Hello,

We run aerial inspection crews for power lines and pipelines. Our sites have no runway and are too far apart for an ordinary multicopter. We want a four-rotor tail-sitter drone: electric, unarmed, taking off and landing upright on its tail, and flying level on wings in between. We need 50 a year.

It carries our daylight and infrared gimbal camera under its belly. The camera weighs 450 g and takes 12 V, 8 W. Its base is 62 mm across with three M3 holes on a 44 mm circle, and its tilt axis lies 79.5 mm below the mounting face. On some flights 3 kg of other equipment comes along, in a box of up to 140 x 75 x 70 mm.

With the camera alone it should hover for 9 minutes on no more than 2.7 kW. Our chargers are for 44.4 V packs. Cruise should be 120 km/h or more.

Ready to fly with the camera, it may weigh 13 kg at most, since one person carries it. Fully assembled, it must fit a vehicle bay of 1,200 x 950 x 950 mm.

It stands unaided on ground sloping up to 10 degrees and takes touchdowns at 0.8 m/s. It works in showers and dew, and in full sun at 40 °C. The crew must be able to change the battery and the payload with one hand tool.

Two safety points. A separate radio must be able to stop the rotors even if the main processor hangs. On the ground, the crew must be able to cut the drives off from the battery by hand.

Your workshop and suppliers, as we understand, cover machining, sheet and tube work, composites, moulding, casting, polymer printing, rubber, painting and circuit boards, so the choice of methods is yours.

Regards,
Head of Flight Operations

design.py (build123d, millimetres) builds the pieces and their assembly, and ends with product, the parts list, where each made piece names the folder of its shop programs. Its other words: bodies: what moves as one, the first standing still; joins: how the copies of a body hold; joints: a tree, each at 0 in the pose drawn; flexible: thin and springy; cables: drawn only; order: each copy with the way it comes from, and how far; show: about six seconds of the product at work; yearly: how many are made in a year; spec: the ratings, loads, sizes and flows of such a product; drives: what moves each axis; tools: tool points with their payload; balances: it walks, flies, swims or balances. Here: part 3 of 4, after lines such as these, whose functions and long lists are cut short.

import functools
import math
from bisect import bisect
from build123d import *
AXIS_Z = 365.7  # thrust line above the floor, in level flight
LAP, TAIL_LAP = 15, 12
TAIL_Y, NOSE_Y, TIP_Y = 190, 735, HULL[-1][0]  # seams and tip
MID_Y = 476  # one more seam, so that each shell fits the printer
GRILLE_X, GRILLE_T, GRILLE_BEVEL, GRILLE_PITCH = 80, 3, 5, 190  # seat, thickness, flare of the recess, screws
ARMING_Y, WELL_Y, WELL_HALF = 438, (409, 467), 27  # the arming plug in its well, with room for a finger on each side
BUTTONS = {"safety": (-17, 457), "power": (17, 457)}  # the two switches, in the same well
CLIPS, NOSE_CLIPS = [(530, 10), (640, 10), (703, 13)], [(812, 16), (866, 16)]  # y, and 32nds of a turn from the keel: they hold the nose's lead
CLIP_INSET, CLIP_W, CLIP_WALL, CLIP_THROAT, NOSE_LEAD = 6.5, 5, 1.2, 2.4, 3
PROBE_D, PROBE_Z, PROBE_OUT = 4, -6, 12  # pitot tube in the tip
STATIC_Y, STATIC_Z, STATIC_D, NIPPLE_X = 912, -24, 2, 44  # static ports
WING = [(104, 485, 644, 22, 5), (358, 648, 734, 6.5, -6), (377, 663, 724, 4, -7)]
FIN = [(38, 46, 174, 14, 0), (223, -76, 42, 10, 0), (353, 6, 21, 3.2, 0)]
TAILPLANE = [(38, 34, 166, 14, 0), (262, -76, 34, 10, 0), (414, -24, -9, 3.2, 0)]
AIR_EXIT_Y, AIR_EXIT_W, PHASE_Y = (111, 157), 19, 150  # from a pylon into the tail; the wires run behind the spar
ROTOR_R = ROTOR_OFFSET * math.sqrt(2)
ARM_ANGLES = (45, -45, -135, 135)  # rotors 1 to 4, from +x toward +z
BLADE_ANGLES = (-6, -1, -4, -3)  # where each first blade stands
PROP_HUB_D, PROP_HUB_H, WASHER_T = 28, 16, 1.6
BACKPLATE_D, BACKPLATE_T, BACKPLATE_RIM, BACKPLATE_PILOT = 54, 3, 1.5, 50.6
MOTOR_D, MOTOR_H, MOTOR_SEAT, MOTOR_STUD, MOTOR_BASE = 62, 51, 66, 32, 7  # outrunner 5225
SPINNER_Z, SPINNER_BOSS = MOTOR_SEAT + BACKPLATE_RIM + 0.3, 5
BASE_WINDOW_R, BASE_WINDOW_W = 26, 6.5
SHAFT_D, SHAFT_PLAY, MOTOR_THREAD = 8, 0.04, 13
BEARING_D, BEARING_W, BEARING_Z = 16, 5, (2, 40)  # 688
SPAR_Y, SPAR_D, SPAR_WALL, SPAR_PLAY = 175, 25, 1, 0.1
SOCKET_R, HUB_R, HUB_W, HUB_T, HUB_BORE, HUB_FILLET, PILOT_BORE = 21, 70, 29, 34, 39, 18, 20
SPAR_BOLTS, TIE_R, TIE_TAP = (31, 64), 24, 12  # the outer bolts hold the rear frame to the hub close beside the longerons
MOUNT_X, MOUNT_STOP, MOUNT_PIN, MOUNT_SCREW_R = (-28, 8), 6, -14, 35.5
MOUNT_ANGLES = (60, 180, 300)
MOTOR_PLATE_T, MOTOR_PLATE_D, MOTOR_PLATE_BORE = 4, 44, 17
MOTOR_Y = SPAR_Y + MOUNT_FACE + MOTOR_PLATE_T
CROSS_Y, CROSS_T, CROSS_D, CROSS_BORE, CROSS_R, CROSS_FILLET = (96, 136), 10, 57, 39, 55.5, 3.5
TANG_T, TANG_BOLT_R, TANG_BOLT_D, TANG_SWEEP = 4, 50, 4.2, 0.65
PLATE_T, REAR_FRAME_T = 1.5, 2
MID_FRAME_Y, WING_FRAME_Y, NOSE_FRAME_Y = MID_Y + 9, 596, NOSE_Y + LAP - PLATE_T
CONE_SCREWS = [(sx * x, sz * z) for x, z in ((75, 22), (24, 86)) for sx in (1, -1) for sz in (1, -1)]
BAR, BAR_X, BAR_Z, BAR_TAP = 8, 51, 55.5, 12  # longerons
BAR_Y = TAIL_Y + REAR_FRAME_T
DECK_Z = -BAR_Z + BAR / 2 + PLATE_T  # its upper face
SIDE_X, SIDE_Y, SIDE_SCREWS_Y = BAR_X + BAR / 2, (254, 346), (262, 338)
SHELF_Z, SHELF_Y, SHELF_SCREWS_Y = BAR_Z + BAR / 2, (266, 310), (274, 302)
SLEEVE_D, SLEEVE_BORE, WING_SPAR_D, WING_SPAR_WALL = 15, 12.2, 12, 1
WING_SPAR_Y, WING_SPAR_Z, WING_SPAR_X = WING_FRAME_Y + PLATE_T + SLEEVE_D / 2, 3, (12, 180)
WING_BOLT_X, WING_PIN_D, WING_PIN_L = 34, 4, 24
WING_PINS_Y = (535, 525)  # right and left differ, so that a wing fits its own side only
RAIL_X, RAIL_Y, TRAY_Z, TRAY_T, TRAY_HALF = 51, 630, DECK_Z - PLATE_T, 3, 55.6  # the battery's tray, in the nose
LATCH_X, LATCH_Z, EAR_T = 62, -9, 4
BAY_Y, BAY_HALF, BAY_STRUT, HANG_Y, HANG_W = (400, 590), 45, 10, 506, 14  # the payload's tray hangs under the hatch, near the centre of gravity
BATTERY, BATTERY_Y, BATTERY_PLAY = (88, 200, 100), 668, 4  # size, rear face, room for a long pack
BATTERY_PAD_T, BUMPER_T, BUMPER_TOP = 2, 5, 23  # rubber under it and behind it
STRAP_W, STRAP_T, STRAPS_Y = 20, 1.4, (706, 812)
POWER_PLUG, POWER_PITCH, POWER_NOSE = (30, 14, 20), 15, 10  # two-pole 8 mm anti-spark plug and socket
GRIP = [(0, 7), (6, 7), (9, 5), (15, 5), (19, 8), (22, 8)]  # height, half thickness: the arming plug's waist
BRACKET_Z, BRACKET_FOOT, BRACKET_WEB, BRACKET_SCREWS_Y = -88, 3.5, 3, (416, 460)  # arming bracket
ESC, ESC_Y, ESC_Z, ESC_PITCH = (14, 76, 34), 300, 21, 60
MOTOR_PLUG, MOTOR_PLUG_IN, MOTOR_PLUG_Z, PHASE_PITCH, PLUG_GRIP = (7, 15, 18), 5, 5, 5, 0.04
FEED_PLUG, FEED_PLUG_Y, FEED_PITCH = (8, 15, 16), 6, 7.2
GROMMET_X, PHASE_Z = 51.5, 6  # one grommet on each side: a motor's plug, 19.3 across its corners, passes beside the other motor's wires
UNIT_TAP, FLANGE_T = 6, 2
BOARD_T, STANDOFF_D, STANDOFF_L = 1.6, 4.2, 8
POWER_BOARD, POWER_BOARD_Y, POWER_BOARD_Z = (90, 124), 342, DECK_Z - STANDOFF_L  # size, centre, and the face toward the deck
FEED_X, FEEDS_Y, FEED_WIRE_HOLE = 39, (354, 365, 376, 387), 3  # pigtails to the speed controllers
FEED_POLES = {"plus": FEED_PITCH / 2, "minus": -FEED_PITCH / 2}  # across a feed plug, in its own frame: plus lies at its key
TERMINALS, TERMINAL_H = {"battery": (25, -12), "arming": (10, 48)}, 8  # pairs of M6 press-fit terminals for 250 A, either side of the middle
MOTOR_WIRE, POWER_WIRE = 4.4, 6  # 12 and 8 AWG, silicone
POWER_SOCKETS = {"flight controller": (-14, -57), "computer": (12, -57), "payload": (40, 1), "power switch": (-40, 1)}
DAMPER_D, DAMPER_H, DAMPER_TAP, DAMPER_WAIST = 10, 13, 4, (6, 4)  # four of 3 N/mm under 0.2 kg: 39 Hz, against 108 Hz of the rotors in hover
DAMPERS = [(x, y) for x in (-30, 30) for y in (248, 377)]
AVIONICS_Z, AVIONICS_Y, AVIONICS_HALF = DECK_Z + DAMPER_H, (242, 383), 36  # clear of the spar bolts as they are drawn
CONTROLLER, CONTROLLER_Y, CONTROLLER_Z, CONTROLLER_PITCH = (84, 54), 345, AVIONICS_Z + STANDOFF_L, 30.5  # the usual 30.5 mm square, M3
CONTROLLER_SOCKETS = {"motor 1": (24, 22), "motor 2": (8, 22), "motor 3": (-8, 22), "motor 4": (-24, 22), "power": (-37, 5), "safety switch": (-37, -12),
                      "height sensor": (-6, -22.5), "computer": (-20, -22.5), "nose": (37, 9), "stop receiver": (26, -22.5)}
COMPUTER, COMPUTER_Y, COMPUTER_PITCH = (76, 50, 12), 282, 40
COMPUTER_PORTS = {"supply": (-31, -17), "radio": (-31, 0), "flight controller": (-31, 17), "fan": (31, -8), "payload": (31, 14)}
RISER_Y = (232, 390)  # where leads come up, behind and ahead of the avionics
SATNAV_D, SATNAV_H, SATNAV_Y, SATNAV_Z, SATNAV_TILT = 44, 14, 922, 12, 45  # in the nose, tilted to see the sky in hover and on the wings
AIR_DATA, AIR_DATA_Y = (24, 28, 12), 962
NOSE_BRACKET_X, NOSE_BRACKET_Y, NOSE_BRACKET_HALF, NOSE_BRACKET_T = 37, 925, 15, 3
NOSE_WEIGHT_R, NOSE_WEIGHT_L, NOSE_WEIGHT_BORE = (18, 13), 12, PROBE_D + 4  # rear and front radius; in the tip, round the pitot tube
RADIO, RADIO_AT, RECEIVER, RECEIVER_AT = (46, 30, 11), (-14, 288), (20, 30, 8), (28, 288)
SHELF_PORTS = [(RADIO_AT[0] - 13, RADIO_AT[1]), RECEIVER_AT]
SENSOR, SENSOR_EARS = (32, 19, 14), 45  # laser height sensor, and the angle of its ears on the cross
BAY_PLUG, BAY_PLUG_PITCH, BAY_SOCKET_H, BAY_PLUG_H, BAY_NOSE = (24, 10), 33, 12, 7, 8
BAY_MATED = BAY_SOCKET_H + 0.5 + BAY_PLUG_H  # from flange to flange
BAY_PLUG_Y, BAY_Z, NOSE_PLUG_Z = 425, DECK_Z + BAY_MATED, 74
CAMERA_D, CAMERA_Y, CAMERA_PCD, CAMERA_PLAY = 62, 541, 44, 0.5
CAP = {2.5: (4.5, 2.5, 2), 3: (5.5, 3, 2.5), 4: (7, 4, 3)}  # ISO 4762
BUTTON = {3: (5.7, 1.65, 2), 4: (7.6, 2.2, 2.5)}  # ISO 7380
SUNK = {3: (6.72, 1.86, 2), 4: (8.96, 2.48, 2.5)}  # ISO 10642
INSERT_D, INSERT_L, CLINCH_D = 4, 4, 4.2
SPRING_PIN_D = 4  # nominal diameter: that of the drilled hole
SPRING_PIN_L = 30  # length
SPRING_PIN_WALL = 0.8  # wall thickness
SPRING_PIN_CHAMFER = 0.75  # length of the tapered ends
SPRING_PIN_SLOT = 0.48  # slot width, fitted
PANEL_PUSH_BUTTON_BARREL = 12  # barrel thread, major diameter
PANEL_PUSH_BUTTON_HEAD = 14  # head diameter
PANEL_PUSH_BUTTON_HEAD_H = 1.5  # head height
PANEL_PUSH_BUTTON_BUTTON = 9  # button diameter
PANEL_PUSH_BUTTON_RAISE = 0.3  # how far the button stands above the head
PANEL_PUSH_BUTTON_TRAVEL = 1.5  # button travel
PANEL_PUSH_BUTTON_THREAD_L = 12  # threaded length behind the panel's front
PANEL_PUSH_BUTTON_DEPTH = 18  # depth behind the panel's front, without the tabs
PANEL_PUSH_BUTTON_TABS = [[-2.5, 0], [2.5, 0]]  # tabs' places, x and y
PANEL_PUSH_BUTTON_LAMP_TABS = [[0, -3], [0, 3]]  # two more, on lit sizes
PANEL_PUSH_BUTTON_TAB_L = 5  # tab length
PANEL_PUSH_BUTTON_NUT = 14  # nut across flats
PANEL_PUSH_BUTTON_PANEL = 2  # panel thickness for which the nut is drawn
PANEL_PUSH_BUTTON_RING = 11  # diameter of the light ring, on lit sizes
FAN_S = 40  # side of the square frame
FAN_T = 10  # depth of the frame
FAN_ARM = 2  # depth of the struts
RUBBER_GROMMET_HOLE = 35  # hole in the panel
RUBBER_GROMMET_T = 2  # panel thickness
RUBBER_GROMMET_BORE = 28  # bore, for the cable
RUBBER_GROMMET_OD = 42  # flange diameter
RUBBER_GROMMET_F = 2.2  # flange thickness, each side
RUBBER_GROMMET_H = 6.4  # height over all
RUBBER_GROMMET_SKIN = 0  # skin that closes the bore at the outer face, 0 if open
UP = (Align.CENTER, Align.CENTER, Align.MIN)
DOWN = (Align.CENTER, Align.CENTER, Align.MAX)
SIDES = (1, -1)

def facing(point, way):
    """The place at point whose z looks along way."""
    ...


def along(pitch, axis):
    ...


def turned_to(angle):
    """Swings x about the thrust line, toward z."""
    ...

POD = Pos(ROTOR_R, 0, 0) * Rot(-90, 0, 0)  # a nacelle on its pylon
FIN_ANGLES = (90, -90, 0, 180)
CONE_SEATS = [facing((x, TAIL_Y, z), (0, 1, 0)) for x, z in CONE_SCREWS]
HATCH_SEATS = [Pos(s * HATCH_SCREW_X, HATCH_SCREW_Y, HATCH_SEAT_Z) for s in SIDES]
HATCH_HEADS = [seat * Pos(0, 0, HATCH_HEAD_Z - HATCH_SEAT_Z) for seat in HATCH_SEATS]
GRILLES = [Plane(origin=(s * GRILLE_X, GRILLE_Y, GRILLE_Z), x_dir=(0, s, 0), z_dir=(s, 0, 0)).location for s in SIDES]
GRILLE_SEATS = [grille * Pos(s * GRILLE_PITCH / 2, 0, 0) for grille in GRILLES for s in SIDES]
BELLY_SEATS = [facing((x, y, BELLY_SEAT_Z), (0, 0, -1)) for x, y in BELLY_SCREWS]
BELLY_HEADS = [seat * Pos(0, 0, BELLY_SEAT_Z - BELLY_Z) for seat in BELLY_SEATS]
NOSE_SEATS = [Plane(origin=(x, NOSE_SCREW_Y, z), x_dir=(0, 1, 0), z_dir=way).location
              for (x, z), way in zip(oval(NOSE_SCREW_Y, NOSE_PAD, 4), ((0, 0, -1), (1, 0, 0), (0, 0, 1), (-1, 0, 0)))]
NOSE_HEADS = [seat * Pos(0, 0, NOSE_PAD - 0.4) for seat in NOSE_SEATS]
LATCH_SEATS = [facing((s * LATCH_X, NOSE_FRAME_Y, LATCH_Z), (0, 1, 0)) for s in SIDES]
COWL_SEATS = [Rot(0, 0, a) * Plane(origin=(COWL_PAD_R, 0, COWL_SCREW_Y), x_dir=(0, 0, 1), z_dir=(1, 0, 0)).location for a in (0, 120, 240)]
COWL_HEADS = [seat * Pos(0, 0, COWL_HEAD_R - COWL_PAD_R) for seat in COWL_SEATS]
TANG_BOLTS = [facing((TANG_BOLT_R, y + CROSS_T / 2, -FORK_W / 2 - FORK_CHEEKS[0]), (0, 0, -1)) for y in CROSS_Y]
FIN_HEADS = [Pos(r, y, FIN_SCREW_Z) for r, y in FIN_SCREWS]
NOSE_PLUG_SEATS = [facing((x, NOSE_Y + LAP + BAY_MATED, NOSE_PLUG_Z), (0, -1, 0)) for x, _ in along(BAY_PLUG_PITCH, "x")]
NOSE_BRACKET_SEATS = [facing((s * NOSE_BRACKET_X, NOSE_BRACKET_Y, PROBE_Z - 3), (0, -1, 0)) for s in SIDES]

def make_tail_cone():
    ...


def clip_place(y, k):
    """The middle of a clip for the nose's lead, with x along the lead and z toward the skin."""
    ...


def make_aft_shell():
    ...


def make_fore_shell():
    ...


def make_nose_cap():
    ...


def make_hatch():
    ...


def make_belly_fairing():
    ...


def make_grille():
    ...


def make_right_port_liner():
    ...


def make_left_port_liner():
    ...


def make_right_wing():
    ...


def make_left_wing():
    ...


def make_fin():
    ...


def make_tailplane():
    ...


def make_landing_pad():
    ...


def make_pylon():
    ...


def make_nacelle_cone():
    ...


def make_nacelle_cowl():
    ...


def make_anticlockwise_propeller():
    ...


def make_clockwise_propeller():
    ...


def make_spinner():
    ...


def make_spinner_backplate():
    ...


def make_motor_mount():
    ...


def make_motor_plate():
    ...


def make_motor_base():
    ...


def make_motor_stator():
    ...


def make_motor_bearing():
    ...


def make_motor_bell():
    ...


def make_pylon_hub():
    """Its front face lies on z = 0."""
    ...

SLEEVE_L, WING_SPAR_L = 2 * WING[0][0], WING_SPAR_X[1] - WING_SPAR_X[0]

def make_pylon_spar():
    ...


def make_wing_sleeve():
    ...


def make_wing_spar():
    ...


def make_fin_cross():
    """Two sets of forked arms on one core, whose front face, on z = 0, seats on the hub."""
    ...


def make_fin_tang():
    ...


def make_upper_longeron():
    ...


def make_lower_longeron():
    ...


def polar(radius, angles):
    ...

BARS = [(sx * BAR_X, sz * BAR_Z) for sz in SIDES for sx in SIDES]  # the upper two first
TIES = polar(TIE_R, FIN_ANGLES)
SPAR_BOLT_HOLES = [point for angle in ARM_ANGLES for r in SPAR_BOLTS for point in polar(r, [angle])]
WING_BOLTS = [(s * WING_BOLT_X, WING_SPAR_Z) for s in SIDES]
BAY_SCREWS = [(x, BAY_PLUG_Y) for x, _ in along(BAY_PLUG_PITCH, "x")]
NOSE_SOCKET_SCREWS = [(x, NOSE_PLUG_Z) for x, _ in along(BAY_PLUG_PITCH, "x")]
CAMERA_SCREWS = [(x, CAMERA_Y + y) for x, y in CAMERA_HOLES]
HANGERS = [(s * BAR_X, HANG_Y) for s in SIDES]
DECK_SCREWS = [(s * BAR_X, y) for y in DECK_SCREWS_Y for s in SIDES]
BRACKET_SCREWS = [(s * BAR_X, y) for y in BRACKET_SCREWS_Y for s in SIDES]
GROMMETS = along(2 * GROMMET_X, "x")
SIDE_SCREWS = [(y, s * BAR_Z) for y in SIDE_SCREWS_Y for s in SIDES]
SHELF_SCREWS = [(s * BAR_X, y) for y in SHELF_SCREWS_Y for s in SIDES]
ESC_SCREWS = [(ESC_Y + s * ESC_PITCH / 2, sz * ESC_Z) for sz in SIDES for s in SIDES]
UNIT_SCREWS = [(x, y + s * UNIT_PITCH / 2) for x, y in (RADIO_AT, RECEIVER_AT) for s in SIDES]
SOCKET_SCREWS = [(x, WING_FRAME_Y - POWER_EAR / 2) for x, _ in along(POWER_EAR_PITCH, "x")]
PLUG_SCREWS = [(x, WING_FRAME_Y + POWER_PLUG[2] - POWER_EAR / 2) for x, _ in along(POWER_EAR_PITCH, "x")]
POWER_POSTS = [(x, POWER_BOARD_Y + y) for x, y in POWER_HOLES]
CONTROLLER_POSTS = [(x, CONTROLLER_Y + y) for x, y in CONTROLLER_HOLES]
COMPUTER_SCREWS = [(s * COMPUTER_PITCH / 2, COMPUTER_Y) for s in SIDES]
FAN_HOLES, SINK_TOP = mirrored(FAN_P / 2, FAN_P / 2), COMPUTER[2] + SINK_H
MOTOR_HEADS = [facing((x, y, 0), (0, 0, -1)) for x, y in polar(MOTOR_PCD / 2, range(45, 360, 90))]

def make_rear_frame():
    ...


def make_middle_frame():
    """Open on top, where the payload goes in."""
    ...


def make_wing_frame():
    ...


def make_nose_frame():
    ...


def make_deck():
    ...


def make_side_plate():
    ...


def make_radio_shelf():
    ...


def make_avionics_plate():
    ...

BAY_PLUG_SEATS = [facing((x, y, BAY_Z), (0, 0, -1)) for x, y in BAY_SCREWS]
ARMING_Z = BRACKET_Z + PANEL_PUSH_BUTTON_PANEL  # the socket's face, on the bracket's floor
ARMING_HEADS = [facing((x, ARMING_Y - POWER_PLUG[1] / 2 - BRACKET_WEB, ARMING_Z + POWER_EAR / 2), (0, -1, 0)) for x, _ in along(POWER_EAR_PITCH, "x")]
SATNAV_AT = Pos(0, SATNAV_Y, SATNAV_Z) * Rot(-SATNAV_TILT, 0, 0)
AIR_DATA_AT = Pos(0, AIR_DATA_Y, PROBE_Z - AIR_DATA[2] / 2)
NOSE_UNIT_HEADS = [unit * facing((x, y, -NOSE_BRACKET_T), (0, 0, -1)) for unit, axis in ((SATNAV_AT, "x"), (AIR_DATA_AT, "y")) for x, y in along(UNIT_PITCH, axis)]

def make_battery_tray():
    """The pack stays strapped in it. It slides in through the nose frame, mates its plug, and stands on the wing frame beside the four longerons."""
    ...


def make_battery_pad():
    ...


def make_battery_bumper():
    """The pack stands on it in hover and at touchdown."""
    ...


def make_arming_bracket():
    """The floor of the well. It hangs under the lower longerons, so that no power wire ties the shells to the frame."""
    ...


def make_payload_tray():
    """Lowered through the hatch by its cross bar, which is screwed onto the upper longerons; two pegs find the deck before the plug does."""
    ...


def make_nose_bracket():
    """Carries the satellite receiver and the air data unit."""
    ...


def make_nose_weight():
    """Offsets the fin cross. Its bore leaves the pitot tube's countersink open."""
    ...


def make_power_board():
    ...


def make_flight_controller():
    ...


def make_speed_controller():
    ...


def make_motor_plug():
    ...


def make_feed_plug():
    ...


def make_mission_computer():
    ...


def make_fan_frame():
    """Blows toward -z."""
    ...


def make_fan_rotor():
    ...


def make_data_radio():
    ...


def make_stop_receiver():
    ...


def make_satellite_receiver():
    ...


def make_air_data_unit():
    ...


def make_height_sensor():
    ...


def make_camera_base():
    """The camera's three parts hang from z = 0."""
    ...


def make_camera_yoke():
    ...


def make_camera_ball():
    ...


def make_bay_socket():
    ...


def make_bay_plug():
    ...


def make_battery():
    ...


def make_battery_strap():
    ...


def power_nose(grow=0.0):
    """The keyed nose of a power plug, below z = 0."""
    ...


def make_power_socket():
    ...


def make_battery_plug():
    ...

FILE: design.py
def make_arming_plug():
    """Its two poles are bridged inside the grip, whose flared end the fingers pull on."""
    with BuildPart() as plug:
        with BuildSketch(Plane.YZ):
            Polygon(*((s * half, z) for s in SIDES for z, half in GRIP[::s]), align=None)
        extrude(amount=POWER_PLUG[0] / 2, both=True)
        fillet(plug.edges().filter_by(Axis.X).group_by(Axis.Z)[-1], 1.5)
        add(power_nose())
    return plug.part


def make_panel_push_button_body(lit=False):
    tabs = PANEL_PUSH_BUTTON_TABS + (PANEL_PUSH_BUTTON_LAMP_TABS if lit else [])
    with BuildPart() as body:
        with Locations((0, 0, PANEL_PUSH_BUTTON_HEAD_H / 2)):
            Cylinder(PANEL_PUSH_BUTTON_HEAD / 2, PANEL_PUSH_BUTTON_HEAD_H)
        chamfer(body.edges().sort_by(Axis.Z)[-1], 0.8)
        with Locations((0, 0, -PANEL_PUSH_BUTTON_THREAD_L / 2)):
            Cylinder(PANEL_PUSH_BUTTON_BARREL / 2, PANEL_PUSH_BUTTON_THREAD_L)
        with Locations((0, 0, -PANEL_PUSH_BUTTON_DEPTH / 2)):
            Cylinder(PANEL_PUSH_BUTTON_BARREL / 2 - 1, PANEL_PUSH_BUTTON_DEPTH)  # plastic switch block
        with Locations(*[(x, y, -PANEL_PUSH_BUTTON_DEPTH - PANEL_PUSH_BUTTON_TAB_L / 2) for x, y in tabs]):
            Box(0.5, 2.2 if PANEL_PUSH_BUTTON_BARREL < 14 else 2.8, PANEL_PUSH_BUTTON_TAB_L)
        with Locations(*[Location((x, y, -PANEL_PUSH_BUTTON_DEPTH - PANEL_PUSH_BUTTON_TAB_L + 2), (0, 90, 0)) for x, y in tabs]):
            Cylinder(0.6, 1, mode=Mode.SUBTRACT)
        if lit:  # light ring round the button
            with Locations((0, 0, PANEL_PUSH_BUTTON_HEAD_H)):
                Cylinder(PANEL_PUSH_BUTTON_RING / 2, 0.5, mode=Mode.SUBTRACT)
        with Locations((0, 0, PANEL_PUSH_BUTTON_HEAD_H - 2.6 - PANEL_PUSH_BUTTON_TRAVEL)):
            Cylinder(PANEL_PUSH_BUTTON_BUTTON / 2 + 0.1, 9, align=(Align.CENTER, Align.CENTER, Align.MIN), mode=Mode.SUBTRACT)
    return body.part


def make_panel_push_button_button():
    with BuildPart() as button:
        with Locations((0, 0, PANEL_PUSH_BUTTON_HEAD_H - 2.5)):
            Cylinder(PANEL_PUSH_BUTTON_BUTTON / 2, 2.5 + PANEL_PUSH_BUTTON_RAISE, align=(Align.CENTER, Align.CENTER, Align.MIN))
        fillet(button.edges().sort_by(Axis.Z)[-1], 0.25)
    return button.part


def make_panel_push_button_nut():
    with BuildPart() as nut:
        with BuildSketch(Plane.XY.offset(-PANEL_PUSH_BUTTON_PANEL)):
            RegularPolygon(PANEL_PUSH_BUTTON_NUT / 2, 6, major_radius=False)
            Circle(PANEL_PUSH_BUTTON_BARREL / 2 + 0.04, mode=Mode.SUBTRACT)
        extrude(amount=-3)
    return nut.part

# ---------------------------------------------------------------- standard parts

def screw(kind, d, length):
    head, high, key = kind[d]
    top = 0 if kind is SUNK else high
    rim = [(head / 2, 0), (d / 2, (d - head) / 2)] if kind is SUNK else [(0.24 * head if kind is BUTTON else 0.45 * head, high), (0.44 * head if kind is BUTTON else head / 2, high * (0.5 if kind is BUTTON else 0.9)), (head / 2, high / 6), (head / 2, 0), (d / 2, 0)]
    with BuildPart() as part:
        with BuildSketch(Plane.XZ):
            Polygon((0, -length), (0.39 * d, -length), (d / 2, 0.11 * d - length), *rim[::-1], (0, top), align=None)
        revolve(axis=Axis.Z)
        with BuildSketch(Plane.XY.offset(top)):
            RegularPolygon(key / 2, 6, major_radius=False)
        extrude(amount=-0.55 * high, mode=Mode.SUBTRACT)
    return part.part


def ring(outer, bore, z0, z1):
    with BuildPart() as part, Locations((0, 0, z0)):
        Cylinder(outer / 2, z1 - z0, align=UP)
        Cylinder(bore / 2, z1 - z0, align=UP, mode=Mode.SUBTRACT)
    return part.part


def make_clinch_nut():
    return ring(6.3, 3, 0, 1.5) + ring(CLINCH_D, 3, -0.9, 0)


def make_propeller_nut():
    with BuildPart() as nut:
        with BuildSketch():
            RegularPolygon(6.5, 6, major_radius=False)
        extrude(amount=6.8)
        Cylinder(5.8, 9.2, align=UP)
        Hole(SHAFT_D / 2, 10)
    return nut.part


def make_thumb_screw():
    with BuildPart() as part:
        with Locations((0, 0, 5)):
            Cylinder(6, 2.5, align=UP)
            with PolarLocations(6, 18):
                Box(0.7, 0.7, 2.5, rotation=(0, 0, 45), align=UP, mode=Mode.SUBTRACT)
        Cylinder(3, 5, align=UP)
        Cylinder(1.5, 10, align=DOWN)
    return part.part


def make_spring_pin_pin():
    with BuildPart() as pin:
        with Locations((0, 0, -SPRING_PIN_L / 2)):
            Cylinder(SPRING_PIN_D / 2, SPRING_PIN_L)
            chamfer(pin.edges().filter_by(GeomType.CIRCLE), SPRING_PIN_CHAMFER, 0.5 * SPRING_PIN_WALL)
            Cylinder(SPRING_PIN_D / 2 - SPRING_PIN_WALL, SPRING_PIN_L, mode=Mode.SUBTRACT)
        with Locations((0, -SPRING_PIN_D / 2, -SPRING_PIN_L / 2)):
            Box(SPRING_PIN_SLOT, SPRING_PIN_D, SPRING_PIN_L, mode=Mode.SUBTRACT)
    return pin.part


def make_wing_pin():
    with BuildPart() as pin:
        Cylinder(WING_PIN_D / 2, WING_PIN_L, align=UP)
        chamfer(pin.edges().filter_by(GeomType.CIRCLE), 0.4)
    return pin.part


def make_damper():
    with BuildPart() as damper:
        Cylinder(DAMPER_D / 2, DAMPER_H, align=UP)
        with Locations((0, 0, DAMPER_H / 2)):
            Cylinder(DAMPER_D, DAMPER_WAIST[1], mode=Mode.SUBTRACT)
            Cylinder(DAMPER_WAIST[0] / 2, DAMPER_WAIST[1])
        Cylinder(1.5, DAMPER_TAP, align=UP, mode=Mode.SUBTRACT)
        with Locations((0, 0, DAMPER_H)):
            Cylinder(1.5, DAMPER_TAP, align=DOWN, mode=Mode.SUBTRACT)
    return damper.part


def make_rubber_grommet_grommet():
    with BuildPart() as grommet:
        with Locations((0, 0, RUBBER_GROMMET_F / 2), (0, 0, -RUBBER_GROMMET_T - RUBBER_GROMMET_F / 2)):
            Cylinder(RUBBER_GROMMET_OD / 2, RUBBER_GROMMET_F)
        fillet(grommet.edges(), 0.4 * RUBBER_GROMMET_F)
        with Locations((0, 0, -RUBBER_GROMMET_T / 2)):
            Cylinder(RUBBER_GROMMET_HOLE / 2, RUBBER_GROMMET_T)  # the groove that the panel sits in
        with Locations((0, 0, RUBBER_GROMMET_F - RUBBER_GROMMET_SKIN)):
            Cylinder(RUBBER_GROMMET_BORE / 2, RUBBER_GROMMET_H - RUBBER_GROMMET_SKIN, align=(Align.CENTER, Align.CENTER, Align.MAX), mode=Mode.SUBTRACT)
        rims = grommet.edges().filter_by(GeomType.CIRCLE).filter_by(lambda e: abs(e.radius - RUBBER_GROMMET_BORE / 2) < 0.01).sort_by(Axis.Z)
        fillet(rims[:1] if RUBBER_GROMMET_SKIN else rims, 0.2 * RUBBER_GROMMET_F)
    return grommet.part


# ---------------------------------------------------------------- where everything goes

CRAFT = Pos(0, 0, AXIS_Z)
FLIP = Rot(180, 0, 0)
RIGHT, AHEAD, ABOVE = Vector(1, 0, 0), Vector(0, 1, 0), Vector(0, 0, 1)


def upright(y):
    """A plate across the fuselage, with its front face at y."""
    return Plane.XZ.offset(-y).location


def on_frame(points, y, way=1):
    return [facing((x, y, z), (0, way, 0)) for x, z in points]


def on_deck(points, z, way=1):
    return [facing((x, y, z), (0, 0, way)) for x, y in points]


def each(frames, places):
    return [frame * place for frame in frames for place in places]


ARMS = [turned_to(angle) for angle in ARM_ANGLES]
PODS = each(ARMS, [POD])
MOTORS = each(PODS, [Pos(0, 0, MOTOR_Y)])
MOTOR_PLATES = each(MOTORS, [Pos(0, 0, -MOTOR_PLATE_T)])
ROTORS = [motor * Rot(0, 0, arm - blade) for motor, arm, blade in zip(MOTORS, ARM_ANGLES, BLADE_ANGLES)]
PROPELLERS = each(ROTORS, [Pos(0, 0, MOTOR_SEAT + BACKPLATE_T)])
FINS = [turned_to(angle) for angle in FIN_ANGLES]
FLANKS = [Location(), turned_to(180)]
SIDE_PLATES = each(FLANKS, [Plane.YZ.offset(SIDE_X).location])
ESCS = each(SIDE_PLATES, [Pos(ESC_Y, s * ESC_Z, PLATE_T) for s in SIDES])  # in the order of the rotors
MOTOR_PLUGS = each(ESCS, [Pos(MOTOR_PLUG_IN - ESC[1] / 2, 0, MOTOR_PLUG_Z)])
FEED_PLUGS = each(ESCS, [Pos(ESC[1] / 2 - MOTOR_PLUG_IN, FEED_PLUG_Y, MOTOR_PLUG_Z) * Rot(0, 0, 180)])
POWER_BOARD_AT = Pos(0, POWER_BOARD_Y, POWER_BOARD_Z) * Rot(0, 180, 0)  # hangs under the deck
CONTROLLER_AT = Pos(0, CONTROLLER_Y, CONTROLLER_Z)
SENSOR_AT = upright(CROSS_Y[0]) * Rot(0, 0, SENSOR_EARS)
POWER_SOCKETS_AT = [Plane(origin=(0, WING_FRAME_Y, TRAY_Z - POWER_PLUG[1] / 2), x_dir=-RIGHT, z_dir=AHEAD).location, Pos(0, ARMING_Y, ARMING_Z) * FLIP]  # battery, arming
SWITCHES_AT = {name: Pos(x, y, BRACKET_Z) * FLIP for name, (x, y) in BUTTONS.items()}
CAMERA_AT = Pos(0, CAMERA_Y, BAY_Z)
BAY_SOCKETS_AT = [Pos(0, BAY_PLUG_Y, DECK_Z), Pos(0, NOSE_Y + LAP, NOSE_PLUG_Z) * Rot(-90, 0, 0)]  # payload, nose
BAY_PLUGS_AT = each(BAY_SOCKETS_AT, [Pos(0, 0, BAY_MATED) * FLIP])
THUMB_SCREWS = each(LATCH_SEATS, [Pos(0, 0, PLATE_T + EAR_T)]) + on_deck(HANGERS, SHELF_Z + EAR_T)
DECK_UNDER, AVIONICS_TOP, SHELF_TOP, WING_FRAME_FRONT = DECK_Z - PLATE_T, AVIONICS_Z + PLATE_T, SHELF_Z + PLATE_T, WING_FRAME_Y + PLATE_T
COMPUTER_AT = Pos(0, COMPUTER_Y, AVIONICS_TOP)
FAN_AT = COMPUTER_AT * Pos(0, 0, SINK_TOP)

INSERTS = {"Tail cone-1": CONE_SEATS, "Aft shell-1": GRILLE_SEATS + HATCH_SEATS + BELLY_SEATS, "Fore shell-1": NOSE_SEATS + LATCH_SEATS, "Nose cap-1": NOSE_PLUG_SEATS + NOSE_BRACKET_SEATS,
           "Payload tray-1": BAY_PLUG_SEATS, **{f"Nacelle cone-{k}": each([pod], COWL_SEATS) for k, pod in enumerate(PODS, 1)}}
CLINCH_NUTS = {"Deck-1": on_deck(DECK_SCREWS, DECK_Z) + on_deck(BAY_SCREWS, DECK_UNDER, -1), "Wing frame-1": on_frame(WING_BOLTS, WING_FRAME_Y, -1),
               "Nose frame-1": on_frame(NOSE_SOCKET_SCREWS, NOSE_FRAME_Y, -1)}
STANDOFFS = {"Deck-1": on_deck(POWER_POSTS, DECK_Z, -1), "Avionics plate-1": on_deck(CONTROLLER_POSTS, AVIONICS_Z)}
PRESSED = {"Threaded insert": INSERTS, "Clinch nut": CLINCH_NUTS, "Standoff": STANDOFFS}

SCREWS = {  # kind, thread, length, places
    "Longeron screw, thread lock": (BUTTON, 4, 10, on_frame(BARS, TAIL_Y, -1) + on_frame(BARS, WING_FRAME_FRONT)),
    "Hub screw, thread lock": (CAP, 4, 10, on_frame(TIES, BAR_Y)),
    "Tie screw": (CAP, 4, 70, on_frame(TIES, CROSS_Y[0], -1)),
    "Sensor screw": (BUTTON, 3, 8, each([SENSOR_AT], [Pos(x, y, FLANGE_T) for x, y in along(2 * TIE_R, "x")])),
    "Tail cone screw": (BUTTON, 3, 6, on_frame(CONE_SCREWS, BAR_Y)),
    "Tang screw, thread lock": (CAP, 4, 14, each(FINS, TANG_BOLTS)),
    "Fin screw": (SUNK, 3, 8, each(FINS, FIN_HEADS)),
    "Motor screw, thread lock": (SUNK, 4, 10, each(MOTOR_PLATES, MOTOR_HEADS)),
    "Motor plate screw, thread lock": (CAP, 4, 10, each(MOTORS, [Pos(x, y) for x, y in polar(MOUNT_SCREW_R, MOUNT_ANGLES)])),
    "Cowl screw": (SUNK, 3, 8, each(PODS, COWL_HEADS)),
    "Spar bolt": (CAP, 4, 35, on_frame(SPAR_BOLT_HOLES, BAR_Y)),
    "Damper screw": (BUTTON, 3, 5, on_deck(DAMPERS, DECK_UNDER, -1) + on_deck(DAMPERS, AVIONICS_TOP)),
    "Socket screw": (BUTTON, 3, 6, on_deck(SOCKET_SCREWS, DECK_Z)),
    "Power plug screw": (BUTTON, 3, 8, ARMING_HEADS + on_deck(PLUG_SCREWS, TRAY_Z + TRAY_T)),
    "Board screw": (BUTTON, 3, 6, on_deck(POWER_POSTS, POWER_BOARD_Z - BOARD_T, -1) + on_deck(CONTROLLER_POSTS, CONTROLLER_Z + BOARD_T)),
    "Computer screw": (BUTTON, 3, 6, on_deck(COMPUTER_SCREWS, AVIONICS_Z, -1)),
    "Fan screw": (BUTTON, 3, 14, each([FAN_AT], [Pos(x, y, FAN_T) for x, y in FAN_HOLES])),
    "Deck screw": (BUTTON, 3, 12, on_deck(DECK_SCREWS, DECK_UNDER - BAR, -1)),
    "Bracket screw": (BUTTON, 3, 10, on_deck(BRACKET_SCREWS, DECK_UNDER - BAR - BRACKET_FOOT, -1)),
    "Speed controller screw": (BUTTON, 3, 6, each(SIDE_PLATES, [Pos(y, z) * FLIP for y, z in ESC_SCREWS])),
    "Side plate screw": (BUTTON, 3, 8, each(SIDE_PLATES, [Pos(y, z, PLATE_T) for y, z in SIDE_SCREWS])),
    "Radio screw": (BUTTON, 3, 6, on_deck(UNIT_SCREWS, SHELF_Z, -1)),
    "Shelf screw": (BUTTON, 3, 8, on_deck(SHELF_SCREWS, SHELF_TOP)),
    "Bay plug screw": (BUTTON, 3, 6, each(BAY_SOCKETS_AT + BAY_PLUGS_AT, [Pos(x, y, FLANGE_T) for x, y in along(BAY_PLUG_PITCH, "x")])),
    "Nose bracket screw": (BUTTON, 3, 8, NOSE_UNIT_HEADS + each(NOSE_BRACKET_SEATS, [Pos(0, 0, NOSE_BRACKET_T)])),
    "Wing bolt": (BUTTON, 3, 20, on_frame(WING_BOLTS, WING_FRAME_FRONT + SLEEVE_D)),
    "Grille screw": (SUNK, 3, 8, each(GRILLE_SEATS, [Pos(0, 0, GRILLE_T)])),
    "Belly screw": (SUNK, 3, 8, BELLY_HEADS),
    "Camera screw": (BUTTON, 3, 8, on_deck(CAMERA_SCREWS, BAY_Z + TRAY_T)),
    "Nose screw": (SUNK, 3, 8, NOSE_HEADS),
    "Hatch screw": (SUNK, 3, 8, HATCH_HEADS),
    "Spinner screw, thread lock": (BUTTON, 3, 12, each(ROTORS, [Pos(0, 0, MOTOR_SEAT + MOTOR_STUD + SPINNER_BOSS)])),
}


def placed(piece, places=(Location(),)):
    return [CRAFT * place * piece for place in places]


def screws(name):
    return placed(screw(*SCREWS[name][:3]), SCREWS[name][3])


def pressed_places(name):
    return [place for places in PRESSED[name].values() for place in places]


if __name__ == "__main__":
    assembly = Compound(children=[
        CRAFT * make_tail_cone(),  # Tail cone-1
        CRAFT * make_aft_shell(),  # Aft shell-1
        CRAFT * make_fore_shell(),  # Fore shell-1
        CRAFT * make_nose_cap(),  # Nose cap-1
        CRAFT * make_hatch(),  # Hatch-1
        CRAFT * make_belly_fairing(),  # Belly fairing-1
        *placed(make_grille(), GRILLES),  # Grille
        CRAFT * make_right_port_liner(),  # Right port liner-1
        CRAFT * make_left_port_liner(),  # Left port liner-1
        CRAFT * make_right_wing(),  # Right wing-1
        CRAFT * make_left_wing(),  # Left wing-1
        *placed(make_wing_spar(), [Pos(0, WING_SPAR_Y, WING_SPAR_Z) * flank * Pos(WING_SPAR_X[0], 0, 0) for flank in FLANKS]),  # Wing spar
        *placed(make_wing_pin(), [facing((s * (WING[0][0] - WING_PIN_L / 2), y, WING[0][4]), s * RIGHT) for s, y in zip(SIDES, WING_PINS_Y)]),  # Wing pin
        CRAFT * Pos(-SLEEVE_L / 2, WING_SPAR_Y, WING_SPAR_Z) * make_wing_sleeve(),  # Wing sleeve-1
        *placed(make_fin(), FINS[:2]),  # Fin
        *placed(make_tailplane(), FINS[2:]),  # Tailplane
        *placed(make_fin_tang(), each(FINS, [Pos(0, 0, -TANG_T / 2)])),  # Fin tang
        *placed(make_landing_pad(), [fin * Pos(*rows[1][:2]) for fin, rows in zip(FINS, (FIN, FIN, TAILPLANE, TAILPLANE))]),  # Landing pad
        CRAFT * upright(TAIL_Y - HUB_T) * make_fin_cross(),  # Fin cross-1
        CRAFT * ARMS[0] * Pos(0, TAIL_Y, 0) * Rot(-90, 0, 0) * make_pylon_hub(),  # Pylon hub-1
        *placed(make_pylon(), ARMS),  # Pylon
        *placed(make_pylon_spar(), each(ARMS, [Pos(SOCKET_R, SPAR_Y, 0)])),  # Pylon spar
        *placed(make_nacelle_cone(), PODS),  # Nacelle cone
        *placed(make_nacelle_cowl(), PODS),  # Nacelle cowl
        *placed(make_motor_mount(), each(PODS, [Pos(0, 0, SPAR_Y)])),  # Motor mount
        *placed(make_spring_pin_pin(), each(PODS, [Pos(MOUNT_PIN, 0, SPAR_Y + SPRING_PIN_L / 2 + 1)])),  # Mount pin
        *placed(make_motor_plate(), MOTOR_PLATES),  # Motor plate
        *placed(make_motor_base(), MOTORS),  # Motor base
        *placed(make_motor_stator(), MOTORS),  # Motor stator
        *placed(make_motor_bearing(), each(MOTORS, [Pos(0, 0, z) for z in BEARING_Z])),  # Motor bearing
        *placed(make_motor_bell(), ROTORS),  # Motor bell
        *placed(make_spinner_backplate(), each(ROTORS, [Pos(0, 0, MOTOR_SEAT)])),  # Spinner backplate
        *placed(make_clockwise_propeller(), PROPELLERS[::2]),  # Clockwise propeller
        *placed(make_anticlockwise_propeller(), PROPELLERS[1::2]),  # Anticlockwise propeller
        *placed(ring(16, 8.4, 0, WASHER_T), each(PROPELLERS, [Pos(0, 0, PROP_HUB_H)])),  # Propeller washer
        *placed(make_propeller_nut(), each(PROPELLERS, [Pos(0, 0, PROP_HUB_H + WASHER_T)])),  # Propeller nut
        *placed(make_spinner(), each(ROTORS, [Pos(0, 0, SPINNER_Z)])),  # Spinner
        CRAFT * upright(BAR_Y) * make_rear_frame(),  # Rear frame-1
        CRAFT * upright(MID_FRAME_Y) * make_middle_frame(),  # Middle frame-1
        CRAFT * upright(WING_FRAME_FRONT) * make_wing_frame(),  # Wing frame-1
        CRAFT * upright(NOSE_Y + LAP) * make_nose_frame(),  # Nose frame-1
        *placed(make_upper_longeron(), [Pos(x, BAR_Y, z) for x, z in BARS[:2]]),  # Upper longeron
        *placed(make_lower_longeron(), [Pos(x, BAR_Y, z) for x, z in BARS[2:]]),  # Lower longeron
        CRAFT * Pos(0, 0, DECK_UNDER) * make_deck(),  # Deck-1
        *placed(make_side_plate(), SIDE_PLATES),  # Side plate
        CRAFT * Pos(0, 0, SHELF_Z) * make_radio_shelf(),  # Radio shelf-1
        CRAFT * Pos(0, 0, AVIONICS_Z) * make_avionics_plate(),  # Avionics plate-1
        *placed(make_damper(), on_deck(DAMPERS, DECK_Z)),  # Damper
        CRAFT * POWER_BOARD_AT * make_power_board(),  # Power board-1
        CRAFT * CONTROLLER_AT * make_flight_controller(),  # Flight controller-1
        CRAFT * COMPUTER_AT * make_mission_computer(),  # Mission computer-1
        CRAFT * FAN_AT * make_fan_frame(),  # Fan frame-1
        CRAFT * FAN_AT * make_fan_rotor(),  # Fan impeller-1
        *placed(make_speed_controller(), ESCS),  # Speed controller
        *placed(make_motor_plug(), MOTOR_PLUGS),  # Motor plug
        *placed(make_feed_plug(), FEED_PLUGS),  # Feed plug
        CRAFT * make_nose_bracket(),  # Nose bracket-1
        CRAFT * facing((0, TIP_Y - 8 - NOSE_WEIGHT_L, PROBE_Z), (0, 1, 0)) * make_nose_weight(),  # Nose weight-1
        CRAFT * SATNAV_AT * make_satellite_receiver(),  # Satellite receiver-1
        CRAFT * AIR_DATA_AT * make_air_data_unit(),  # Air data unit-1
        CRAFT * Pos(*RADIO_AT, SHELF_TOP) * make_data_radio(),  # Data radio-1
        CRAFT * Pos(*RECEIVER_AT, SHELF_TOP) * make_stop_receiver(),  # Stop receiver-1
        CRAFT * SENSOR_AT * make_height_sensor(),  # Height sensor-1
        CRAFT * Pos(0, BATTERY_Y, TRAY_Z + TRAY_T + BATTERY_PAD_T) * make_battery(),  # Battery-1
        CRAFT * Pos(0, 0, TRAY_Z + TRAY_T) * make_battery_pad(),  # Battery pad-1
        CRAFT * upright(BATTERY_Y) * make_battery_bumper(),  # Battery bumper-1
        CRAFT * make_battery_tray(),  # Battery tray-1
        CRAFT * make_arming_bracket(),  # Arming bracket-1
        *placed(make_battery_strap(), [Pos(0, y, TRAY_Z) for y in STRAPS_Y]),  # Battery strap
        *placed(make_power_socket(), POWER_SOCKETS_AT),  # Power socket
        CRAFT * POWER_SOCKETS_AT[0] * make_battery_plug(),  # Battery plug-1
        CRAFT * POWER_SOCKETS_AT[1] * make_arming_plug(),  # Arming plug-1
        CRAFT * SWITCHES_AT["safety"] * make_panel_push_button_body(lit=True),  # Safety switch-1
        CRAFT * SWITCHES_AT["safety"] * make_panel_push_button_button(),  # Switch button-1
        CRAFT * SWITCHES_AT["safety"] * make_panel_push_button_nut(),  # Switch nut-1
        CRAFT * SWITCHES_AT["power"] * make_panel_push_button_body(),  # Power switch-1
        CRAFT * SWITCHES_AT["power"] * make_panel_push_button_button(),  # Power button-1
        CRAFT * SWITCHES_AT["power"] * make_panel_push_button_nut(),  # Power switch nut-1
        CRAFT * make_payload_tray(),  # Payload tray-1
        CRAFT * CAMERA_AT * make_camera_base(),  # Camera base-1
        CRAFT * CAMERA_AT * make_camera_yoke(),  # Camera yoke-1
        CRAFT * CAMERA_AT * make_camera_ball(),  # Camera ball-1
        *placed(make_bay_socket(), BAY_SOCKETS_AT),  # Bay socket
        *placed(make_bay_plug(), BAY_PLUGS_AT),  # Bay plug
        *placed(make_rubber_grommet_grommet(), on_frame(GROMMETS, BAR_Y)),  # Grommet
        *placed(make_thumb_screw(), THUMB_SCREWS),  # Latch thumb screw
        *placed(ring(INSERT_D, 3, -INSERT_L, 0), pressed_places("Threaded insert")),  # Threaded insert
        *placed(make_clinch_nut(), pressed_places("Clinch nut")),  # Clinch nut
        *placed(ring(STANDOFF_D, 3, 0, STANDOFF_L), pressed_places("Standoff")),  # Standoff
        *screws("Longeron screw, thread lock"),  # Longeron screw, thread lock
        *screws("Hub screw, thread lock"),  # Hub screw, thread lock
        *screws("Tie screw"),  # Tie screw
        *screws("Sensor screw"),  # Sensor screw
        *screws("Tail cone screw"),  # Tail cone screw
        *screws("Tang screw, thread lock"),  # Tang screw, thread lock
        *screws("Fin screw"),  # Fin screw
        *screws("Motor screw, thread lock"),  # Motor screw, thread lock
        *screws("Motor plate screw, thread lock"),  # Motor plate screw, thread lock
        *screws("Cowl screw"),  # Cowl screw
        *screws("Spar bolt"),  # Spar bolt
        *screws("Damper screw"),  # Damper screw
        *screws("Socket screw"),  # Socket screw
        *screws("Power plug screw"),  # Power plug screw
        *screws("Board screw"),  # Board screw
        *screws("Computer screw"),  # Computer screw
        *screws("Fan screw"),  # Fan screw
        *screws("Deck screw"),  # Deck screw
        *screws("Bracket screw"),  # Bracket screw
        *screws("Speed controller screw"),  # Speed controller screw
        *screws("Side plate screw"),  # Side plate screw
        *screws("Radio screw"),  # Radio screw
        *screws("Shelf screw"),  # Shelf screw
        *screws("Bay plug screw"),  # Bay plug screw
        *screws("Nose bracket screw"),  # Nose bracket screw
        *screws("Wing bolt"),  # Wing bolt
        *screws("Grille screw"),  # Grille screw
        *screws("Belly screw"),  # Belly screw
        *screws("Camera screw"),  # Camera screw
        *screws("Nose screw"),  # Nose screw
        *screws("Hatch screw"),  # Hatch screw
        *screws("Spinner screw, thread lock"),  # Spinner screw, thread lock
    ])


# ---------------------------------------------------------------- wiring

def at(place, x=0, y=0, z=0):
    return (place * Pos(x, y, z)).position


def rounded(vector):
    return [round(v, 3) for v in vector]


def lead(d, colour, *corners):
    """A wire along straight runs, with bends of 3.5 diameters' radius between them."""
    corners = [Vector(corner) + AXIS_Z * ABOVE for corner in corners]
    ways = [(b - a).normalized() for a, b in zip(corners, corners[1:])]
    through = [(corners[0], ways[0])]
    for corner, a, b in zip(corners[1:], ways, ways[1:]):
        if a == b:
            continue
        half = math.radians(a.get_angle(b)) / 2
        reach, bulge = 3.5 * d * math.tan(half), 3.5 * d * (1 / math.cos(half) - 1)
        through += [(corner - a * reach, a), (corner + (b - a).normalized() * bulge, (a + b).normalized()), (corner + b * reach, b)]
    through.append((corners[-1], ways[-1]))
    return {"d": d, "finish": f"{colour} rubber", "through": [["frame", rounded(point), rounded(way)] for point, way in through]}


def phase_wires(arm, plug, hand):
    """Side by side from the motor through the hollow pylon, behind its spar, and through a grommet of the rear frame to the plug, where two change places for the other hand."""
    knee, end = at(arm, HUB_R, PHASE_Y), at(plug, -MOTOR_PLUG[1])
    grommet = Vector(math.copysign(GROMMET_X, end.X), PHASE_Y, math.copysign(PHASE_Z, end.Z))
    first, second = (AHEAD.cross(way).normalized() for way in (knee - at(arm, ROTOR_R, PHASE_Y), grommet - knee))
    mitre, last = (first + second) / (1 + first.dot(second)), way_of(plug, (0, hand, 0))
    wires = []
    for shift, colour in zip((-PHASE_PITCH, 0, PHASE_PITCH), ("red", "yellow", "black")):
        pod = [at(arm, ROTOR_R + BASE_WINDOW_R - 0.5, y) + first * shift for y in (MOTOR_Y + MOTOR_BASE, PHASE_Y)]
        turn, pole = grommet + second * shift, end + last * shift
        leaves, arrives = Vector(turn.X, BAR_Y + 8, turn.Z), pole - AHEAD * 8
        twist = (leaves + arrives) / 2 + (second + last) * shift / 4
        wires.append(lead(MOTOR_WIRE, colour, *pod, knee + mitre * shift, turn, leaves, twist, arrives, pole))
    return wires


def feed_pads(plug):
    """For each pole of a feed plug, where its wire leaves the plug and the row of its pad on the power board: the lowest wire on a side takes the rearmost pad."""
    starts = {pole: at(plug, -FEED_PLUG[1], y) for pole, y in FEED_POLES.items()}
    return {pole: (start, (start.Z > at(plug).Z) + 2 * (start.Z > 0)) for pole, start in starts.items()}


def feed_wires(plug):
    """Plus and minus, from the power board well round the lower longeron to a speed controller's plug."""
    wires, face = [], POWER_BOARD_Z - BOARD_T
    for pole, (start, row) in feed_pads(plug).items():
        drop, pad = start.Y + 22 + 7 * row, math.copysign(FEED_X, start.X)
        wires.append(lead(MOTOR_WIRE, "red" if pole == "plus" else "black", start, (start.X, drop, start.Z), (start.X + math.copysign(5, start.X), FEEDS_Y[row] + 3, face - 20), (pad, FEEDS_Y[row], face - MOTOR_WIRE / 2)))
    return wires

def controller_socket(name, z=CONTROLLER_Z + BOARD_T):
    x, y = CONTROLLER_SOCKETS[name]
    return Vector(x, CONTROLLER_Y + y, z)


def signal_wire(number, esc):
    start, above = at(esc, ESC[1] / 2, -11, MOTOR_PLUG_Z), controller_socket(f"motor {number}", -8)
    y, x = SIDE_Y[1] + 6, math.copysign(CONTROLLER[0] / 2 + 5, start.X)
    return lead(1.6, "white", start, (start.X, y, start.Z), (x, y, start.Z), (x, y + 11, (start.Z + above.Z) / 2), above, controller_socket(f"motor {number}"))


def power_wires():
    """Battery to its plug, socket round the camera to the board, and the loop through the arming plug."""
    wires, (wide, long, high) = [], POWER_PLUG
    level, low = POWER_SOCKETS_AT[0].position.Z, POWER_BOARD_Z - BOARD_T - TERMINAL_H - POWER_WIRE / 2
    for s, colour in zip(SIDES, ("red", "black")):
        x, cups = s * POWER_PITCH / 2, WING_FRAME_Y - high + 4
        battery, arming = (Vector(s * across, POWER_BOARD_Y + y, low) for across, y in TERMINALS.values())
        wires += [lead(POWER_WIRE, colour, (x, BATTERY_Y, -10), (x, BATTERY_Y - 24, -10), (x, BATTERY_Y - 24, level), (x, WING_FRAME_Y + high, level)),
                  lead(POWER_WIRE, colour, (s * wide / 2, cups, level), (s * 40, cups, level), (s * 40, CAMERA_Y - 26, level), (s * 29, WELL_Y[1] + 8, low - 1), (s * 29, WELL_Y[0], low - 1), battery),
                  lead(POWER_WIRE, "red", (x, ARMING_Y - long / 2, ARMING_Z + high - 4), (x, WELL_Y[0] + 10, ARMING_Z + high - 4), (arming.X + s * 3, WELL_Y[0] - 4, low - 5), arming)]
    return wires


def board_socket(name, below=0):
    return at(POWER_BOARD_AT, *POWER_SOCKETS[name], BOARD_T + below)


def computer_port(name, z=AVIONICS_TOP + COMPUTER[2]):
    x, y = COMPUTER_PORTS[name]
    return Vector(x, COMPUTER_Y + y, z)


def small_leads():
    """Round the avionics, clear of the fan's inlet."""
    fc, port, five, twelve = controller_socket, computer_port, board_socket("flight controller", 18), board_socket("computer", 18)
    over, high, fan = at(FAN_AT).Z, at(FAN_AT).Z + FAN_T + 16, at(FAN_AT, FAN_S / 2, COMPUTER_PORTS["fan"][1], FAN_ARM)
    (radio, receiver), behind, supply = SHELF_PORTS, RISER_Y[0], port("supply", over)
    runs = [
        [board_socket("flight controller"), five, (five.X, behind, five.Z), (five.X, behind, high), (-42, behind + 20, high), fc("power", high), fc("power")],
        [board_socket("computer"), twelve, (twelve.X, behind, twelve.Z), (twelve.X, behind, over), (supply.X, behind + 12, over), supply, port("supply")],
        [fc("computer"), fc("computer", over), port("flight controller", over), port("flight controller")],
        [fc("height sensor"), fc("height sensor", high + 4), (0, behind, high + 4), (0, BAR_Y + 10, 0), (0, CROSS_Y[0], 0)],
        [fc("stop receiver"), fc("stop receiver", high), (*receiver, 40), (*receiver, SHELF_TOP)],
        [port("radio"), port("radio", high), (*radio, 40), (*radio, SHELF_TOP)],
        [fan, port("fan", fan.Z), port("fan")],
    ]
    sky = [*(at(SATNAV_AT, SATNAV_D / 2 + out, 0, SATNAV_H / 2) for out in (0, 16)), (8 + SATNAV_D / 2, AIR_DATA_Y - 10, 12), *(at(AIR_DATA_AT, 6, 0, AIR_DATA[2] + up) for up in (12, 0))]
    return [*(lead(2, "grey", *run) for run in runs), lead(3, "grey", *sky)]  # six cores to the satellite receiver


def switch_leads():
    """Four cores from the flight controller to the safety switch, and two from the power board to the power switch."""
    tabs, gap, low = BRACKET_Z + PANEL_PUSH_BUTTON_DEPTH + PANEL_PUSH_BUTTON_TAB_L, (POWER_BOARD_Z + DECK_UNDER) / 2, board_socket("power switch", 19)
    safety, power, ahead = BUTTONS["safety"], BUTTONS["power"], WELL_Y[0] - 1
    return [lead(2, "grey", controller_socket("safety switch"), controller_socket("safety switch", 6), (-24, ahead, 6), (-24, ahead, gap), (*safety, gap), (*safety, tabs)),
            lead(2, "grey", board_socket("power switch"), low, (20, low.Y + 12, low.Z), (20, ahead, low.Z), (20, ahead, gap), (*power, gap), (*power, tabs))]


def bay_leads():
    """To the socket on the deck, ten cores from the computer and two from the power board's payload outlet; twelve from the tray's plug to the camera."""
    rear, level, ahead, low = BAY_PLUG_Y - BAY_PLUG[1] / 2, DECK_Z + 6, RISER_Y[1] + 2, board_socket("payload", 19)
    return [lead(4.5, "grey", (0, rear, level), (0, ahead, level), (0, ahead, 16), (16, CONTROLLER_Y, 4), computer_port("payload", 4), computer_port("payload")),
            lead(2, "grey", board_socket("payload"), low, (-20, low.Y + 12, low.Z), (-20, WELL_Y[0] - 1, low.Z), (-18, WELL_Y[0] - 1, level), (-9, rear, level)),
            lead(4.5, "grey", (0, rear + BAY_PLUG[1], BAY_Z - 4.5), (0, CAMERA_Y - CAMERA_D / 2, BAY_Z - 4.5))]


def nose_leads():
    """From the flight controller, where it is unplugged through the hatch, along the clips to the nose; and the two static tubes."""
    mouth, rim = NOSE_Y + LAP, at(SATNAV_AT, 0, -SATNAV_D / 2, SATNAV_H / 2)
    fore, nose = ([at(clip_place(*clip), 2 * s * CLIP_W) for clip in clips for s in (-1, 1)] for clips in (CLIPS, NOSE_CLIPS))
    leads = [lead(NOSE_LEAD, "grey", controller_socket("nose"), controller_socket("nose", 36), (62, BAY_Y[0], 36), (68, MID_Y + LAP, 36), *fore, (0, mouth - 18, NOSE_PLUG_Z), (0, mouth, NOSE_PLUG_Z)),
             lead(NOSE_LEAD, "grey", (0, mouth + BAY_MATED, NOSE_PLUG_Z), (0, mouth + BAY_MATED + 12, NOSE_PLUG_Z), *nose, rim)]
    for s in SIDES:
        leads.append(lead(3, "white", (s * NIPPLE_X, STATIC_Y, STATIC_Z), (s * 26, STATIC_Y, STATIC_Z), (s * 26, NOSE_BRACKET_Y + 12, STATIC_Z), (s * 26, AIR_DATA_Y, PROBE_Z), (s * AIR_DATA[0] / 2, AIR_DATA_Y, PROBE_Z)))
    return leads


# ---------------------------------------------------------------- order of assembly

def put(names, way=ABOVE, travel=30, **more):
    return {"put": [names] if isinstance(names, str) else list(names), "from": rounded(Vector(way).normalized()), "travel": travel, **more}


def way_of(place, local=ABOVE):
    return at(place, *local) - place.position


def numbered(name, first, last):
    return [f"{name}-{k}" for k in range(first, last + 1)]


def driven(name, first=1, last=None):
    """Screws go in along their own axes."""
    length, places = SCREWS[name][2:]
    return [put(f"{name}-{k}", way_of(places[k - 1]), length + 4) for k in range(first, (last or len(places)) + 1)]


def pressed_into(name, host):
    """The numbered copies of inserts, clinch nuts or standoffs in one piece, with their places."""
    copies = [(owner, place) for owner, places in PRESSED[name].items() for place in places]
    return [(f"{name}-{k}", place) for k, (owner, place) in enumerate(copies, 1) if owner == host]


def prepared(host):
    """A piece, and what is pressed into it."""
    return [put(host), *(put(copy, way_of(place) * (-1 if name == "Standoff" else 1), 12) for name in PRESSED for copy, place in pressed_into(name, host))]


def unit(name, steps, way, travel):
    """Built aside, then put in."""
    return [{"group": name, "steps": steps}, put(f"@{name}", way, travel)]


TAIL_SURFACES = ["Fin-1", "Fin-2", "Tailplane-1", "Tailplane-2"]
WINGS, LINERS = ["Right wing-1", "Left wing-1"], ["Right port liner-1", "Left port liner-1"]
LONGERONS = ["Upper longeron-1", "Upper longeron-2", "Lower longeron-1", "Lower longeron-2"]
PROPS = ["Clockwise propeller-1", "Anticlockwise propeller-1", "Clockwise propeller-2", "Anticlockwise propeller-2"]
CAMERA = ["Camera base-1", "Camera yoke-1", "Camera ball-1"]
FOUR = range(1, 5)


def tail_steps(k):
    out = way_of(FINS[k - 1], (1, -TANG_SWEEP, 0))
    leg = [put(TAIL_SURFACES[k - 1]), put(f"Landing pad-{k}", -AHEAD, 16)]
    return [put(f"Fin tang-{k}", out, 70), *driven("Tang screw, thread lock", 2 * k - 1, 2 * k), *unit(f"tail surface {k}", leg, out, 200), *driven("Fin screw", 2 * k - 1, 2 * k)]


def plug_way(k):
    """From a speed controller back through the grommet, between hub and fin cross, and out under the pylon's root."""
    start = at(MOTOR_PLUGS[k - 1], -MOTOR_PLUG[1] / 2)
    sx, sz, clear, opening = math.copysign(1, start.X), math.copysign(1, start.Z), start.Y - 2 * MOTOR_PLUG[1], sum(AIR_EXIT_Y) / 2
    behind, aside = TAIL_Y - HUB_T + MOTOR_PLUG[1] / 2, (sx * CROSS_R, sz * (MOTOR_PLUG[2] + 2))
    stops = [start, (start.X, clear, start.Z), (sx * GROMMET_X, clear, sz * PHASE_Z / 2), (sx * GROMMET_X, behind, sz * PHASE_Z / 2), (aside[0], behind, aside[1]), (aside[0], opening, aside[1]),
             at(ARMS[k - 1], HUB_R - 10, opening), at(ARMS[k - 1], 2 * HUB_R, opening)]
    return [rounded(Vector(b) - Vector(a)) for a, b in zip(stops, stops[1:])]


def pylon_steps(k):
    out = way_of(ARMS[k - 1], RIGHT)
    motor = [put([f"Motor base-{k}", f"Motor stator-{k}", f"Motor bell-{k}", *numbered("Motor bearing", 2 * k - 1, 2 * k)]), put(f"Motor plate-{k}", -AHEAD), *driven("Motor screw, thread lock", 4 * k - 3, 4 * k)]
    steps = [*prepared(f"Nacelle cone-{k}"), put(f"Motor mount-{k}", AHEAD, 60), put(f"Pylon spar-{k}", -out, 60), put(f"Mount pin-{k}", AHEAD, 50), put(f"Pylon-{k}", -out, 270),
             *unit(f"drive {k}", motor, AHEAD, 30), *driven("Motor plate screw, thread lock", 3 * k - 2, 3 * k), put(f"Nacelle cowl-{k}", AHEAD, 110), *driven("Cowl screw", 3 * k - 2, 3 * k)]
    # The plug, on its finished leads, goes ahead: in at the tail cone's opening, and out through the grommet, where a finger reaches it. The leads follow as the spar goes home.
    return [{"put": [f"Motor plug-{k}"], "path": plug_way(k)}, *unit(f"pylon {k}", steps, out, 90), *driven("Spar bolt", 2 * k - 1, 2 * k)]


def side_steps(k, out):
    steps = [put(f"Side plate-{k}"), put(numbered("Speed controller", 2 * k - 1, 2 * k), out), *driven("Speed controller screw", 4 * k - 3, 4 * k)]
    return [*unit(f"side {k}", steps, out, 40), *driven("Side plate screw", 4 * k - 3, 4 * k), put(numbered("Feed plug", 2 * k - 1, 2 * k), AHEAD, 12)]
